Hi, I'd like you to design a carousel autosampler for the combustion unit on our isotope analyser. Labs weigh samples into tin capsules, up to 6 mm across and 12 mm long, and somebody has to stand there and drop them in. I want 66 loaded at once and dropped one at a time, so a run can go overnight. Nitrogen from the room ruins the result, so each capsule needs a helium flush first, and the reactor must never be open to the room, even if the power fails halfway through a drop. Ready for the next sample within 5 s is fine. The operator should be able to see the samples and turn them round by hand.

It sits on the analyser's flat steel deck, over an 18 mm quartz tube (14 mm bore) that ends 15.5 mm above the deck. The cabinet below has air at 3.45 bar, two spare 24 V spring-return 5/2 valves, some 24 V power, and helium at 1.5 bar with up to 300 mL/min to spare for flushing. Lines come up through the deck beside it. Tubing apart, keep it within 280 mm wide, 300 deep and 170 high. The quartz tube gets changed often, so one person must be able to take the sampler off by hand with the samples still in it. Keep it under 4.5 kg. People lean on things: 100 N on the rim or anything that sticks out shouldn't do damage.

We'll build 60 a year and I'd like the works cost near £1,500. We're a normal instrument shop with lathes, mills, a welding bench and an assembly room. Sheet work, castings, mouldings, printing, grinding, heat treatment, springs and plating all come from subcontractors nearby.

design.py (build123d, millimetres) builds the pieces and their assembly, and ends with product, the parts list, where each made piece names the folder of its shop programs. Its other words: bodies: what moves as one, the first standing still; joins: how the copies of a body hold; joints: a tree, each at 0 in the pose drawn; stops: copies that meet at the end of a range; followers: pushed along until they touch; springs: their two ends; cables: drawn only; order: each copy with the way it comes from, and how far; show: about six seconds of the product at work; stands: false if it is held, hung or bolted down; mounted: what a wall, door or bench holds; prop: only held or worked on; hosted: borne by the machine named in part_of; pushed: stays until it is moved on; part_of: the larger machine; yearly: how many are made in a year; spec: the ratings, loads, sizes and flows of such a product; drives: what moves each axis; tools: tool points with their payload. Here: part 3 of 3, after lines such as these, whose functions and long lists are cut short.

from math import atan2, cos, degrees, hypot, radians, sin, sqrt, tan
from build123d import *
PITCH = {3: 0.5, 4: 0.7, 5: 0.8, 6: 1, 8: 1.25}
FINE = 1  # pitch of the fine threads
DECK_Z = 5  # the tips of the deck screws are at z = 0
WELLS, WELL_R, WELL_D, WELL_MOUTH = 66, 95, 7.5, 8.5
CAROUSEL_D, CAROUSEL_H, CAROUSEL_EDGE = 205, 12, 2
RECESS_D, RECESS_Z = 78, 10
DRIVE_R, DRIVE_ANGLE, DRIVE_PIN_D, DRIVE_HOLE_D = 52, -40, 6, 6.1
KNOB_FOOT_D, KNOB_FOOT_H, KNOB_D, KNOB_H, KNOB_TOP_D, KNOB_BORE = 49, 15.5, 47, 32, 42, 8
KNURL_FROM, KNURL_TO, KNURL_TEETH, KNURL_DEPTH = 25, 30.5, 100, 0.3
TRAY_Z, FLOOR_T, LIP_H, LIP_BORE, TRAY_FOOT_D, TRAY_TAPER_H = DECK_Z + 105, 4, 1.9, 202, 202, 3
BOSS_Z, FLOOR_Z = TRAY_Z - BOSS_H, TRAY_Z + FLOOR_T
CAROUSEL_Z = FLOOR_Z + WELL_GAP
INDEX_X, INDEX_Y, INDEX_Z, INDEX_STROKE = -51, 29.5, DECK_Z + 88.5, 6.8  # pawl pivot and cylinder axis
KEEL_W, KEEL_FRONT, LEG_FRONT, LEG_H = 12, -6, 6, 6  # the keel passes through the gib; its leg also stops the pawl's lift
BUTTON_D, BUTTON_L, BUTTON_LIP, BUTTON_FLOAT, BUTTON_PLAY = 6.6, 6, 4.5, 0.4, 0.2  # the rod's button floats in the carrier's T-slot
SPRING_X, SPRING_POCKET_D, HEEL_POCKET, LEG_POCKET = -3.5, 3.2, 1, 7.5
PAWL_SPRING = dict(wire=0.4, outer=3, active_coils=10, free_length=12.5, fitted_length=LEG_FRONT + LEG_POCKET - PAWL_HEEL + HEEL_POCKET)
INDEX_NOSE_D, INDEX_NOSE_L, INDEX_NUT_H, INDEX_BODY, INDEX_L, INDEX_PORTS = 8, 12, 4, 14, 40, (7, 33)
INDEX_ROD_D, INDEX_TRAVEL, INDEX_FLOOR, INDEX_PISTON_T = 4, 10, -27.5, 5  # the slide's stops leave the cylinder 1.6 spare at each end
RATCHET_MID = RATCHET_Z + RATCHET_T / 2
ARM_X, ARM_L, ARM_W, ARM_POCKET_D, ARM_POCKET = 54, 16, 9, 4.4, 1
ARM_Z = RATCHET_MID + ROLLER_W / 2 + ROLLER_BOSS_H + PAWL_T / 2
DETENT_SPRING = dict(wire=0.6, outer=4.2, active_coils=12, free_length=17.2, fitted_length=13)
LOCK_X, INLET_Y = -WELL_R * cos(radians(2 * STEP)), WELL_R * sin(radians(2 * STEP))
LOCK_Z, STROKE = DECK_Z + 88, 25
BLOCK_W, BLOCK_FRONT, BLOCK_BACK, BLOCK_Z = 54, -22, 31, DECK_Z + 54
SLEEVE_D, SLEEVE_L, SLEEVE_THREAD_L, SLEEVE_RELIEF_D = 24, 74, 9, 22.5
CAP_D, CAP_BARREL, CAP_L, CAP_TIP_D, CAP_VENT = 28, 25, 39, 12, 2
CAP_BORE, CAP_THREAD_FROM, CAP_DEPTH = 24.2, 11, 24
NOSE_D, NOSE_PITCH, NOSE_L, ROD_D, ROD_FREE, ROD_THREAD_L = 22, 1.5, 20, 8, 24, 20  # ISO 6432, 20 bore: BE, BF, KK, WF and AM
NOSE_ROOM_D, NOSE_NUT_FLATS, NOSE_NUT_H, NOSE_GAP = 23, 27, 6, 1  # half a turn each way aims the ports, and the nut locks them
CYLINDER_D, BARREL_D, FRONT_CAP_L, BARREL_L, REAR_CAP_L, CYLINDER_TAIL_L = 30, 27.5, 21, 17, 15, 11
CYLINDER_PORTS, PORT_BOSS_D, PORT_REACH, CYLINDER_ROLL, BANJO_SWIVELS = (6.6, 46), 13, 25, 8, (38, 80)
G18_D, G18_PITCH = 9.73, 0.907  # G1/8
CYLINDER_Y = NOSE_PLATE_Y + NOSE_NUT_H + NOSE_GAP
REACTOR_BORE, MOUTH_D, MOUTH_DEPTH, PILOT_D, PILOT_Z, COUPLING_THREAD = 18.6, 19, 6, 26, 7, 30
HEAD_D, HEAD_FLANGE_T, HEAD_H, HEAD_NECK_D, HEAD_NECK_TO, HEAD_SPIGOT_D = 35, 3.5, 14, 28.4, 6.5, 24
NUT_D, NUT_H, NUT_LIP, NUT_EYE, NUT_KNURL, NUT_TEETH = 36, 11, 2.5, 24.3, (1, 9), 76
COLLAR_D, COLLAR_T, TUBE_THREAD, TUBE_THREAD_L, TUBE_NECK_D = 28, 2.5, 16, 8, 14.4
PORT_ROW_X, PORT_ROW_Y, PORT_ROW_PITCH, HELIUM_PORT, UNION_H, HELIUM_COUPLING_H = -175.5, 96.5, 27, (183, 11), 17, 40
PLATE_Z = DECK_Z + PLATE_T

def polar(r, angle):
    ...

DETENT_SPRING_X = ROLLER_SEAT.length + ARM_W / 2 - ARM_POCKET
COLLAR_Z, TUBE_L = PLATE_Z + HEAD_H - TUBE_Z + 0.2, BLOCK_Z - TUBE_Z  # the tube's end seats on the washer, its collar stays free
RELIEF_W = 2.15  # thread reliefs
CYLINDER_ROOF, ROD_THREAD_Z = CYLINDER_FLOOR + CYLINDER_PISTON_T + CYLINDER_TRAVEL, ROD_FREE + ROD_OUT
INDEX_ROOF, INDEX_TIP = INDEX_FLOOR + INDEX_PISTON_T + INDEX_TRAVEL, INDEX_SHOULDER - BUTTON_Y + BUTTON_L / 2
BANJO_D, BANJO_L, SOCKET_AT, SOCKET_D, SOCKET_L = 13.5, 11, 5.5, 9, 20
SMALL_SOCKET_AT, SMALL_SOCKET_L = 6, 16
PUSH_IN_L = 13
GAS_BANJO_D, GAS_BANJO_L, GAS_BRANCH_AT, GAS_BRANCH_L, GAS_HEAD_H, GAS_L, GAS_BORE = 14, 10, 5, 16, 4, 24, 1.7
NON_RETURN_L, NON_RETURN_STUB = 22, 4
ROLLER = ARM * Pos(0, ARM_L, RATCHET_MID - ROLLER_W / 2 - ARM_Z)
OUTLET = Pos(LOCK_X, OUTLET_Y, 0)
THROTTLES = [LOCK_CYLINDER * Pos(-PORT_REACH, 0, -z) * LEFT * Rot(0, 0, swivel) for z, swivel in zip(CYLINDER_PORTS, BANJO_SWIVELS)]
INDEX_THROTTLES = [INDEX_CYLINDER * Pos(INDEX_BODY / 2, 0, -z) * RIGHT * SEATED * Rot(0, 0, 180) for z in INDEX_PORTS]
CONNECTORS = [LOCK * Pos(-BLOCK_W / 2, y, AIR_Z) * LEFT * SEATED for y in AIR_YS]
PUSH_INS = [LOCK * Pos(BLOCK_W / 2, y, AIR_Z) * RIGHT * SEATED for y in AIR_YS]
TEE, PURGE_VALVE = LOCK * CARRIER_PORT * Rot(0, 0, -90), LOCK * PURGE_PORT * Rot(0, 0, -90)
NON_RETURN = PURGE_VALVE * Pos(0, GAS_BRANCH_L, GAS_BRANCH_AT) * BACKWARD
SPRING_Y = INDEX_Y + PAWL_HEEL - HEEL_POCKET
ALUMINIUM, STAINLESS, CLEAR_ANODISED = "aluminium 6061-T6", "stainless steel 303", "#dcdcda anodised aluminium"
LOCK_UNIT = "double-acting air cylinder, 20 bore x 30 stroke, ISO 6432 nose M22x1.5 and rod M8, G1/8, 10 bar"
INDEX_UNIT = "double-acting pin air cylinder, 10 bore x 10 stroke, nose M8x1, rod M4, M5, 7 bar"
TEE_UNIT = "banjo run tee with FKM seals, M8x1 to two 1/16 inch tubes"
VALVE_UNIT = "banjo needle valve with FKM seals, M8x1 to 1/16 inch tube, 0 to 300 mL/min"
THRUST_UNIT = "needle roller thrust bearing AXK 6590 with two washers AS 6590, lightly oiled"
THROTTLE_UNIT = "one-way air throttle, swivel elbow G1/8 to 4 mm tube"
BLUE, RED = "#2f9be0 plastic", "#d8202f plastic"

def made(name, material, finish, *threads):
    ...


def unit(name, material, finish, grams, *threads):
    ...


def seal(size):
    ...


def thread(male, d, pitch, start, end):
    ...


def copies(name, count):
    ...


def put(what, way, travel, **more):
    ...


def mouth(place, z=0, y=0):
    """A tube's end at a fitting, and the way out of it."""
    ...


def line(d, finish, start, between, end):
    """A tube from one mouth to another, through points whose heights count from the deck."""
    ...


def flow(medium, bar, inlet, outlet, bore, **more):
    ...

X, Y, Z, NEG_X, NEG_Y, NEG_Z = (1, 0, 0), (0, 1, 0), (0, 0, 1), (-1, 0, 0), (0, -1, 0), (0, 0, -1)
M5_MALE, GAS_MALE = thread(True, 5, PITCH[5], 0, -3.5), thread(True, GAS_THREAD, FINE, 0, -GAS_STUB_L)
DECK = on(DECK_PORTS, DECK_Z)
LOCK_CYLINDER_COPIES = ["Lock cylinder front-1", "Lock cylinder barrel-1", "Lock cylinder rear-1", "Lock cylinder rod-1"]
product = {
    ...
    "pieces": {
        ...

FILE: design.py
        **made("End cap", "acetal (POM)", "#46596e plastic", thread(False, SLEEVE_D, FINE, CAP_THREAD_FROM, CAP_DEPTH - RELIEF_W)),
        **made("Crosshead", STAINLESS, "stainless steel"),
        **made("Yoke", ALUMINIUM, CLEAR_ANODISED),
        **made("Nose plate", ALUMINIUM, CLEAR_ANODISED),
        **made("Stay", "steel DC01", "black paint"),
        **made("Drop tube", STAINLESS, "blackened steel", thread(True, TUBE_THREAD, FINE, TUBE_L + RELIEF_W, TUBE_L + TUBE_THREAD_L)),
        **made("Coupling nut", STAINLESS, "stainless steel", thread(False, COUPLING_THREAD, FINE, 0, NUT_H - NUT_LIP - 2.65)),
        **made("Seal washer", STAINLESS, "stainless steel"),
        **made("Reactor head", "stainless steel 304", "stainless steel", thread(True, COUPLING_THREAD, FINE, HEAD_NECK_TO, HEAD_H)),
        **made("Pillar", ALUMINIUM, CLEAR_ANODISED),
        **made("Deck plate", "stainless steel 304", "stainless steel"),
        "Lock cylinder front": unit(LOCK_UNIT, "aluminium", "#26282c anodised aluminium", 45, thread(True, NOSE_D, NOSE_PITCH, 0, NOSE_L),
                                    thread(False, G18_D, G18_PITCH, (-PORT_REACH, 0, -CYLINDER_PORTS[0]), (7.5 - PORT_REACH, 0, -CYLINDER_PORTS[0]))),
        "Lock cylinder barrel": unit(LOCK_UNIT, "aluminium", CLEAR_ANODISED, 20),
        "Lock cylinder rear": unit(LOCK_UNIT, "aluminium", "#26282c anodised aluminium", 32,
                                   thread(False, G18_D, G18_PITCH, (-PORT_REACH, 0, -CYLINDER_PORTS[1]), (7.5 - PORT_REACH, 0, -CYLINDER_PORTS[1]))),
        "Lock cylinder rod": unit(LOCK_UNIT, "stainless steel", "stainless steel", 38,
                                  thread(True, ROD_D, PITCH[ROD_D], ROD_THREAD_Z, ROD_THREAD_Z + ROD_THREAD_L)),
        "Nose nut": unit("thin lock nut M22x1.5, 27 across flats", "steel", "blackened steel", 11, thread(False, NOSE_D, NOSE_PITCH, 0, NOSE_NUT_H)),
        "Index cylinder": unit(INDEX_UNIT, "aluminium", "aluminium", 20, thread(True, INDEX_NOSE_D, FINE, 0, INDEX_NOSE_L),
                               *[thread(False, 5, PITCH[5], (INDEX_BODY / 2, 0, -z), (INDEX_BODY / 2 - 4, 0, -z)) for z in INDEX_PORTS]),
        "Index cylinder rod": unit(INDEX_UNIT, "stainless steel", "stainless steel", 6, thread(True, INDEX_ROD_D, PITCH[4], INDEX_TIP - BUTTON_L - 2, INDEX_TIP)),
        "Throttle banjo": unit(THROTTLE_UNIT, "PBT", "#ecebe6 plastic", 3),
        "Throttle stem": unit(THROTTLE_UNIT, "brass", "nickel", 11, thread(True, G18_D, G18_PITCH, 0, -6)),
        "Throttle knob": unit(THROTTLE_UNIT, "acetal (POM)", "#ecebe6 plastic", 0.3),
        "Index throttle": unit("one-way air throttle, swivel elbow M5 to 1/8 inch tube", "PBT", "#ecebe6 plastic", 5, M5_MALE),
        "Push-in fitting": unit("push-in connector, M5 to 1/8 inch tube", "brass", "nickel", 3, M5_MALE),
        "Helium tee": unit(TEE_UNIT, "stainless steel", "stainless steel", 12, GAS_MALE),
        "Tee banjo": unit(TEE_UNIT, "stainless steel", "stainless steel", 11),
        "Purge valve": unit(VALVE_UNIT, "stainless steel", "stainless steel", 12, GAS_MALE),
        "Valve banjo": unit(VALVE_UNIT, "stainless steel", "stainless steel", 11),
        "Non-return valve": unit("miniature spring-closed non-return valve, opens at 0.07 bar, 1/16 inch stub to 1/16 inch tube", "stainless steel", "stainless steel", 8),
        "Air union": unit("bulkhead union for 1/8 inch tube", "stainless steel", "stainless steel", 14),
        "Helium coupling": unit("bulkhead quick coupling 1/8 inch, both halves self-closing, with reducing ferrules for 1/16 inch tube", "stainless steel", "stainless steel", 30),
        "Reactor tube": {**unit("quartz reactor tube 18 x 14, its top end", "glass", "clear", 4), "prop": True},
        "Grommet": unit("grommet for 4 mm tube", "rubber EPDM", "black rubber", 0.4),
        "Port gasket": unit("sealing washer for M5 ports, 8 x 5 x 0.5", "PA6", "white plastic", 0.02),
        "Frit": unit("sintered stainless frit 6 x 6", "stainless steel", "stainless steel", 0.8),
        "Bush": unit("flanged polymer plain bush 10 x 12 x 9", "PA6", "#3a3a3c plastic", 0.6),
        "Thrust washer": unit(THRUST_UNIT, "bearing steel 100Cr6", "steel", 24),
        "Needle cage": unit(THRUST_UNIT, "bearing steel 100Cr6", "steel", 40),  # drawn without its needles
        "Shim": unit("shim ring DIN 988 70 x 90 x 0.3", "steel", "steel", 6),
        "Guide bush": unit("brass spacer 8 x 4.2 x 6", "brass", "brass", 1.9),
        "Catch pin": unit("hardened dowel ISO 8734 4 x 16", "bearing steel 100Cr6", "steel", 1.6),
        "Foot stud": unit("cone-point locating pin 4 x 12, A2", "stainless steel 304", "stainless steel", 1.1),
        "Pawl pivot": unit("socket shoulder screw 4 x 6, M3, hardened and ground", "stainless steel", "stainless steel", 1.7,
                           thread(True, 3, PITCH[3], -LEG_H, -LEG_H - 5)),
        "Rod screw": unit("brass-tipped socket set screw M4x5", "stainless steel", "stainless steel", 0.4, thread(True, 4, PITCH[4], 0, -5)),
        "Deck screw": {**unit("countersunk cross-recess screw M4x8 (ISO 7046)", "stainless steel", "stainless steel", 0.8,
                              thread(True, 4, PITCH[4], -1.7, -7)), "hosted": True},
        "Reactor seal": seal("18x2.5"), "Drop tube seal": seal("16x1.5"), "Chute seal": seal("11.5x1"), "Banjo seal": seal("8x1.5"),
        "Rear sleeve seal": seal("24x1.5"), "Middle sleeve seal": seal("23x1.5"), "Front sleeve seal": seal("22x1.5"),
        "Piston ring": seal("16.5x1.78"),  # 60 Shore A, PTFE-coated, and wiped with PFPE vacuum grease, which holds no nitrogen and doesn't evaporate
        "Foot screw": {"bought": "ISO4017 M5x16"}, "Foot nut": {"bought": "ISO4035 M5"},
        "Yoke bolt": {"bought": "ISO4762 M5x65"}, "Guide screw": {"bought": "ISO4762 M4x10"},
        "Cross pin": {"bought": "ISO2338 3x18"}, "Yoke dowel": {"bought": "ISO2338 3x14"},
        "Index dowel": {"bought": "ISO2338 3x10"}, "Drive dowel": {"bought": "ISO2338 6x10"},
        "Tray screw": {"bought": "ISO10642 M4x12"}, "Knob screw": {"bought": "ISO10642 M4x12"}, "Pillar screw": {"bought": "ISO10642 M5x16"},
        "Housing screw": {"bought": "ISO10642 M4x10"}, "Hanger screw": {"bought": "ISO10642 M4x14"}, "Drive screw": {"bought": "ISO10642 M3x8"},
        "Ratchet screw": {"bought": "ISO7380 M4x8"}, "Hub screw": {"bought": "ISO4026 M4x6"}, "Clip": {"bought": "DIN6799 8"},
        "Stop screw": {"bought": "ISO4026 M4x20"}, "Stop nut": {"bought": "ISO4035 M4"},
        "Gib screw": {"bought": "ISO10642 M3x8"}, "Index nut": {"bought": "ISO4035 M8x1"},
        "Roller inner ring": {"bought": "BEARING 684"}, "Roller outer ring": {"bought": "BEARING 684"},
        "Detent screw": {"bought": "ISO4026 M6x14"}, "Detent nut": {"bought": "ISO4035 M6"},
    },
    "bodies": {
        "frame": ["Deck plate-1"],
        "carousel": ["Carousel-1", "Knob-1", "Cover-1", "Spindle-1", "Drive plate-1", "Drive dowel-1", "Thrust washer-2", "Ratchet-1", "Ratchet hub-1",
                     "Hub screw-1", "Clip-1", *copies("Knob screw", 3), *copies("Drive screw", 3), *copies("Ratchet screw", 3)],
        "piston": ["Lock piston-1", *copies("Piston ring", 3), "Crosshead-1", "Cross pin-1", "Rod screw-1", "Guide bush-1", "Guide screw-1", "Lock cylinder rod-1"],
        "index slide": ["Pawl carrier-1", "Pawl pivot-1", "Pawl spring-1", "Index cylinder rod-1", "Rod button-1"],
        "pawl": ["Pawl-1"],
        "detent arm": ["Detent arm-1", "Roller pin-1", "Roller inner ring-1"],
        "roller": ["Roller outer ring-1"],
    },
    "joins": [
        *[[c, "Deck plate-1", "weld"] for c in ("Reactor head-1", *copies("Foot stud", 2))],  # TIG, from below
        # anaerobic thread lock
        ["Rod button-1", "Index cylinder rod-1", "glue"], ["Hub screw-1", "Ratchet hub-1", "glue"],
        ["Pawl pivot-1", "Pawl carrier-1", "glue"], ["Pawl pivot-2", "Detent holder-1", "glue"],
        *[[c, "Bearing housing-1", "press"] for c in copies("Bush", 2)],  # sold oversize for an H7 seat and drawn as fitted
        *[[c, "Yoke-1", "press"] for c in copies("Yoke dowel", 3)],
        *[[c, "Index frame-1", "press"] for c in ("Index dowel-1", "Index dowel-2", "Catch pin-1")],
        *[[c, "Detent holder-1", "press"] for c in ("Index dowel-3", "Index dowel-4")],
        ["Roller pin-1", "Detent arm-1", "press"], ["Roller inner ring-1", "Roller pin-1", "press"],
        ["Non-return valve-1", "Valve banjo-1", "press"],  # the branch's ferrule grips its stub
        ["Cross pin-1", "Crosshead-1", "press"], ["Drive dowel-1", "Drive plate-1", "press"], ["Clip-1", "Spindle-1", "snap"],
        ["Carousel-1", "Drive plate-1", "rests"], ["Cover-1", "Carousel-1", "rests"],
    ],
    "joints": [
        {"name": "lock", "type": "slide", "on": "frame", "moves": "piston", "at": [LOCK_X, INLET_Y, LOCK_Z], "axis": NEG_Y, "range": [0, STROKE]},
        {"name": "index", "type": "slide", "on": "frame", "moves": "index slide", "at": [INDEX_X, INDEX_Y, INDEX_Z], "axis": NEG_Y, "range": [0, INDEX_STROKE]},
        {"name": "carousel", "type": "hinge", "on": "frame", "moves": "carousel", "at": [0, 0, TRAY_Z], "axis": Z},
        {"name": "pawl", "type": "hinge", "on": "index slide", "moves": "pawl", "at": [INDEX_X, INDEX_Y, RATCHET_MID], "axis": Z, "range": [-10.5, 3]},
        {"name": "detent", "type": "hinge", "on": "frame", "moves": "detent arm", "at": [ARM_X, -ARM_L, ARM_Z], "axis": Z, "range": [-4.5, 0]},
        {"name": "roller", "type": "hinge", "on": "detent arm", "moves": "roller", "at": list(ROLLER.position), "axis": Z},
    ],
    "stops": [
        {"joint": "lock", "at": 0, "between": ["Guide bush-1", "Yoke-1"]},
        {"joint": "lock", "at": STROKE, "between": ["Guide bush-1", "Yoke-1"]},
        {"joint": "index", "at": 0, "between": ["Pawl carrier-1", "Index frame-1"]},
        {"joint": "index", "at": INDEX_STROKE, "between": ["Pawl carrier-1", "Stop screw-1"]},
    ],
    "followers": [
        {"joint": "pawl", "between": ["Pawl-1", "Ratchet-1"], "toward": 1},
        {"joint": "pawl", "between": ["Pawl-1", "Catch pin-1"], "pushed": True},  # the ramp drives the pawl home if the wheel throws it out
        {"joint": "carousel", "between": ["Ratchet-1", "Pawl-1"], "pushed": True},
        {"joint": "detent", "between": ["Roller outer ring-1", "Ratchet-1"], "toward": 1},
    ],
    "springs": [
        {"copy": "Pawl spring-1", "from": ["pawl", [INDEX_X + SPRING_X, SPRING_Y, RATCHET_MID]],
         "to": ["index slide", [INDEX_X + SPRING_X, SPRING_Y + PAWL_SPRING["fitted_length"], RATCHET_MID]]},
        {"copy": "Detent spring-1", "from": ["detent arm", [DETENT_SPRING_X, 0, ARM_Z]],
         "to": ["frame", [DETENT_SPRING_X + DETENT_SPRING["fitted_length"], 0, ARM_Z]]},
    ],
    # Forces at 3.45 bar: rated is the rod side's, peak the full bore's. A step takes about 7 N.
    # The lock's three rings press with 93 N together: they drag about 14 N, and 47 N to break away.
    "drives": [
        {"joint": "lock", "by": ["Lock cylinder front-1", "Lock cylinder rod-1"], "rated": 91, "peak": 108, "speed": 25},
        {"joint": "index", "by": ["Index cylinder-1", "Index cylinder rod-1"], "rated": 22, "peak": 27, "speed": 13},
    ],
    "tools": [{"on": "Carousel-1", "at": [LOCK_X, INLET_Y, CAROUSEL_Z], "payload_kg": 0.03}],
    # Supplies, all from the analyser's cabinet; the sampler has no electric part, board or sensor.
    #   Air, 3.45 bar, 5/2 valve 1 (24 V, spring return): blue tubes, through the grommets to the lock cylinder's throttles.
    #   Air, 3.45 bar, 5/2 valve 2 (24 V, spring return): red tubes, unions to block, block to the index cylinder's throttles.
    #   Helium, 1.5 bar: self-closing coupling and steel tube to the tee, which feeds the lock's outlet and,
    #   through the non-return valve and the needle valve, the purge frit.
    #   When the cabinet's power is cut, both valves draw their cylinders back to the loading position.
    "cables": [
        line(4, BLUE, mouth(THROTTLES[1], SOCKET_AT, SOCKET_L),
             [(-121, 183, 109), (-135, 191, 122), (-173, 184, 116), (-195, 184, 88), (-191, 178, 39)], mouth(DECK[3], 2)),
        line(4, BLUE, mouth(THROTTLES[0], SOCKET_AT, SOCKET_L),
             [(-127, 124, 122), (-138, 133, 127), (-154, 137, 118), (-170, 139, 91), (-181, 145, 45)], mouth(DECK[2], 2)),
        line(3.2, RED, mouth(CONNECTORS[0], PUSH_IN_L),
             [(-159, 5, 61), (-172, 13, 68), (-187, 45, 82), (-192, 90, 87), (-174, 116, 85), (-163, 129, 61), (-170, 127, 35)], mouth(DECK[1], UNION_H)),
        line(3.2, RED, mouth(CONNECTORS[1], PUSH_IN_L),
             [(-158, 23, 62), (-171, 32, 70), (-178, 51, 81), (-165, 80, 85), (-143, 96, 75), (-141, 121, 66), (-160, 119, 52), (-170, 103, 36)], mouth(DECK[0], UNION_H)),
        line(3.2, RED, mouth(PUSH_INS[0], PUSH_IN_L), [(-32, 18, 57), (-24, 50, 50), (-33, 83, 52)], mouth(INDEX_THROTTLES[1], SMALL_SOCKET_AT, SMALL_SOCKET_L)),
        line(3.2, RED, mouth(PUSH_INS[1], PUSH_IN_L), [(-37, 36, 57), (-37, 56, 55)], mouth(INDEX_THROTTLES[0], SMALL_SOCKET_AT, SMALL_SOCKET_L)),
        line(1.6, "stainless steel", mouth(Pos(*HELIUM_PORT, DECK_Z), HELIUM_COUPLING_H),
             [(179, 14, 58), (166, 25, 66), (145, 38, 62), (100, 44, 52), (55, 8, 50), (0, -7, 54)], mouth(TEE, GAS_L)),
        line(1.6, "stainless steel", mouth(TEE, GAS_BRANCH_AT, GAS_BRANCH_L), [(-58, -7, 42), (-49, -7, 39), (-40, -3, 41), (-36, 5, 44), (-40, 14, 48)], mouth(NON_RETURN, NON_RETURN_L)),
    ],
    "order": [
        {"group": "base", "steps": [{"put": ["Deck plate-1"]}, put("Reactor head-1", Z, 10), put(copies("Foot stud", 2), NEG_Z, 15)]},
        {"put": ["@base"]},
        put(copies("Deck screw", 6), Z, 15),
        put("Reactor tube-1", Z, 25), put("Seal washer-1", Z, 15), put("Reactor seal-1", Z, 15),
        {"group": "sampler", "steps": [
            {"put": ["Lock block-1"]},
            {"group": "ringed sleeve", "steps": [
                {"put": ["Guide sleeve-1"]},
                put("Rear sleeve seal-1", NEG_Y, 75), put("Middle sleeve seal-1", NEG_Y, 55), put("Front sleeve seal-1", NEG_Y, 30),
            ]},
            put("@ringed sleeve", Y, 80),
            {"group": "sealed chute", "steps": [{"put": ["Chute-1"]}, put("Chute seal-1", NEG_Z, 6)]},
            put("@sealed chute", Z, 10),
            put("End cap-1", NEG_Y, 25),
            put(["Port gasket-1", "Port gasket-2"], NEG_X, 5), put(copies("Push-in fitting", 2), NEG_X, 10),
            put(["Port gasket-3", "Port gasket-4", "Banjo seal-1"], X, 5), put(["Push-in fitting-3", "Push-in fitting-4"], X, 10), put(["Helium tee-1", "Tee banjo-1"], X, 10),
            put("Frit-1", NEG_Z, 20), put("Banjo seal-2", NEG_Z, 5), put(["Purge valve-1", "Valve banjo-1"], NEG_Z, 10), put("Non-return valve-1", X, 10),
            put("Drop tube seal-1", NEG_Z, 6),
            {"group": "drop tube", "steps": [{"put": ["Drop tube-1"]}, put("Coupling nut-1", Z, 60)]},
            put("@drop tube", NEG_Z, 15),

            # The drive comes out again in one piece, with the piston and its rings, after the two yoke bolts.
            {"group": "drive", "steps": [
                {"put": LOCK_CYLINDER_COPIES},
                put("Nose nut-1", NEG_Y, 50), put("Nose plate-1", NEG_Y, 45),
                {"group": "ringed piston", "steps": [
                    {"put": ["Lock piston-1"]},
                    put("Piston ring-1", Y, 30), put("Piston ring-2", NEG_Y, 40), put("Piston ring-3", NEG_Y, 15),
                    put("Crosshead-1", Y, 15),
                    put("Cross pin-1", Z, 25),
                ]},
                put("@ringed piston", NEG_Y, 25),
                put("Rod screw-1", Z, 15),
                {"group": "yoke", "steps": [{"put": ["Yoke-1"]}, put(copies("Yoke dowel", 2), Y, 10), put("Yoke dowel-3", NEG_Y, 10), put("Stay-1", Y, 15)]},
                put("@yoke", NEG_Y, 110),
                put("Guide bush-1", NEG_Z, 20), put("Guide screw-1", NEG_Z, 25),
            ]},
            put("@drive", Y, 60),
            put(copies("Yoke bolt", 2), Y, 75),
            *[put([f"Throttle {part}-{k}" for part in ("banjo", "stem", "knob")], Plane(place).z_dir, 10) for k, place in enumerate(THROTTLES, 1)],
            {"group": "tray", "steps": [
                {"put": ["Tray-1"]},
                {"group": "bearing", "steps": [{"put": ["Bearing housing-1"]}, put("Bush-1", Z, 15), put("Bush-2", NEG_Z, 15)]},
                put("@bearing", NEG_Z, 10),
                put(copies("Housing screw", 3), Z, 15),
                {"group": "index unit", "steps": [
                    {"put": ["Index frame-1"]},
                    put(["Index dowel-1", "Index dowel-2"], Z, 10), put("Catch pin-1", NEG_Z, 12),
                    {"group": "index cylinder", "steps": [
                        {"put": ["Index cylinder-1", "Index cylinder rod-1"]}, put("Index nut-1", NEG_Y, 30), put("Rod button-1", NEG_Y, 10),
                    ]},
                    put("@index cylinder", Y, 25),
                    put("Pawl carrier-1", NEG_Z, 15), put("Gib-1", NEG_Z, 12), put(copies("Gib screw", 3), NEG_Z, 10),
                    put("Pawl spring-1", NEG_Y, 12), {"put": ["Pawl-1"], "path": [[0, -0.5, 0], [0, 0, -10]]}, put("Pawl pivot-1", NEG_Z, 15),
                    put(["Port gasket-5", "Port gasket-6"], X, 5), put(copies("Index throttle", 2), X, 10),
                    put("Stop screw-1", NEG_Y, 20),
                    put("Stop nut-1", NEG_Y, 10),
                ]},
                put("@index unit", NEG_Z, 10),
                {"group": "detent", "steps": [
                    {"put": ["Detent holder-1"]},
                    put(["Index dowel-3", "Index dowel-4"], Z, 10),
                    {"group": "arm", "steps": [{"put": ["Roller pin-1"]}, put(["Roller inner ring-1", "Roller outer ring-1"], Z, 12), put("Detent arm-1", Z, 8)]},
                    put("@arm", NEG_Z, 12), put("Pawl pivot-2", NEG_Z, 15),
                ]},
                put("@detent", NEG_Z, 10),
                put(copies("Hanger screw", 4), Z, 15),
                put(copies("Pillar", 2), NEG_Z, 10), put(copies("Pillar screw", 2), Z, 20),
                *[step for k in (1, 2) for step in (
                    {"group": f"foot {k}", "steps": [{"put": [f"Foot screw-{k}"]}, put(f"Foot nut-{k}", Z, 15)]}, put(f"@foot {k}", NEG_Z, 15))],
                put("Shim-1", Z, 10), put(["Thrust washer-1", "Needle cage-1", "Thrust washer-2"], Z, 10),
                {"group": "spindle", "steps": [{"put": ["Spindle-1"]}, put("Drive plate-1", Z, 25), put(copies("Drive screw", 3), Z, 10), put("Drive dowel-1", Z, 10)]},
                put("@spindle", Z, 55),
                {"group": "ratchet", "steps": [{"put": ["Ratchet hub-1"]}, put("Ratchet-1", NEG_Z, 15), put(copies("Ratchet screw", 3), NEG_Z, 12)]},
                put("@ratchet", NEG_Z, 85),
                put("Clip-1", NEG_X, 15),
                put("Hub screw-1", X, 20),
                put("Detent spring-1", X, 25), put("Detent screw-1", X, 15), put("Detent nut-1", X, 10),
            ]},
            put("@tray", Z, 60),
            put(copies("Tray screw", 4), Z, 15),
        ]},
        put("@sampler", Z, 30),
        {"group": "carousel", "steps": [{"put": ["Carousel-1"]}, put("Knob-1", Z, 10), put(copies("Knob screw", 3), NEG_Z, 15)]},
        put("@carousel", Z, 30),
        put("Cover-1", Z, 40),
        put(copies("Air union", 2) + copies("Grommet", 2) + ["Helium coupling-1"], Z, 10),
    ],
    # Push the next well over the inlet, draw the pawl back over a tooth, drop the capsule, return.
    "show": 2 * [
        {"move": {"index": 1.8, "pawl": 1.7}, "seconds": 0.2, "steady": True},
        {"move": {"index": 6.4, "pawl": 1.7}, "seconds": 0.45, "steady": True},
        {"move": {"index": INDEX_STROKE, "pawl": 2}, "seconds": 0.05, "steady": True},
        {"move": {"index": 3.7, "pawl": -2.5}, "seconds": 0.25, "steady": True},
        {"move": {"index": 1.8, "pawl": -2.5}, "seconds": 0.15, "steady": True},
        {"move": {"index": 0, "pawl": 0}, "seconds": 0.15, "steady": True},
        {"move": {"lock": STROKE}, "seconds": 1},
        {"move": {"lock": 0}, "seconds": 1},
    ],
    "stands": False,
    "mounted": ["Deck plate-1", *copies("Deck screw", 6), *copies("Air union", 2), *copies("Grommet", 2), "Helium coupling-1", "Reactor tube-1"],
    "spec": {
        "grams": 3400,
        "work": [{"drive": "index", "by": "fluid", "out": "carousel", "travel": 5.4, "newtons": 300, "rated": 22}],
        "loads": [  # a hand on the rim and the knob, a knock on the cylinder and the cap
            {"on": "Tray-1", "newtons": 100, "way": NEG_Z, "at": [*polar(WELL_R, DRIVE_ANGLE), FLOOR_Z]},
            {"on": "Tray-1", "newtons": 100, "way": Y, "at": [CAROUSEL_D / 2, 0, FLOOR_Z]},
            {"on": "Knob-1", "newtons": 100, "way": X, "at": [-KNOB_D / 2, 0, CAROUSEL_Z + RECESS_Z + KNURL_TO]},
            {"on": "Lock cylinder rear-1", "newtons": 100, "way": NEG_Z, "at": [LOCK_X, CYLINDER_Y + FRONT_CAP_L + BARREL_L + REAR_CAP_L, LOCK_Z]},
            {"on": "End cap-1", "newtons": 100, "way": NEG_Z, "at": [LOCK_X, BLOCK_FRONT - CAP_L, LOCK_Z]},
        ],
        "flows": [
            flow("helium", 1.5, TEE * Pos(0, 0, GAS_L - 2), OUTLET * Pos(0, 0, PLATE_Z), 1.5),
            flow("helium", 0.1, NON_RETURN * Pos(0, 0, NON_RETURN_L - 2), Pos(LOCK_X, INLET_Y, FLOOR_Z - 1), 0.5, open={"lock": 0}),
            *[flow("air", 3.45, a * Pos(0, 0, PUSH_IN_L - 2), b * Pos(0, 0, PUSH_IN_L - 2), 1.8) for a, b in zip(CONNECTORS, PUSH_INS)],
        ],
    },
}
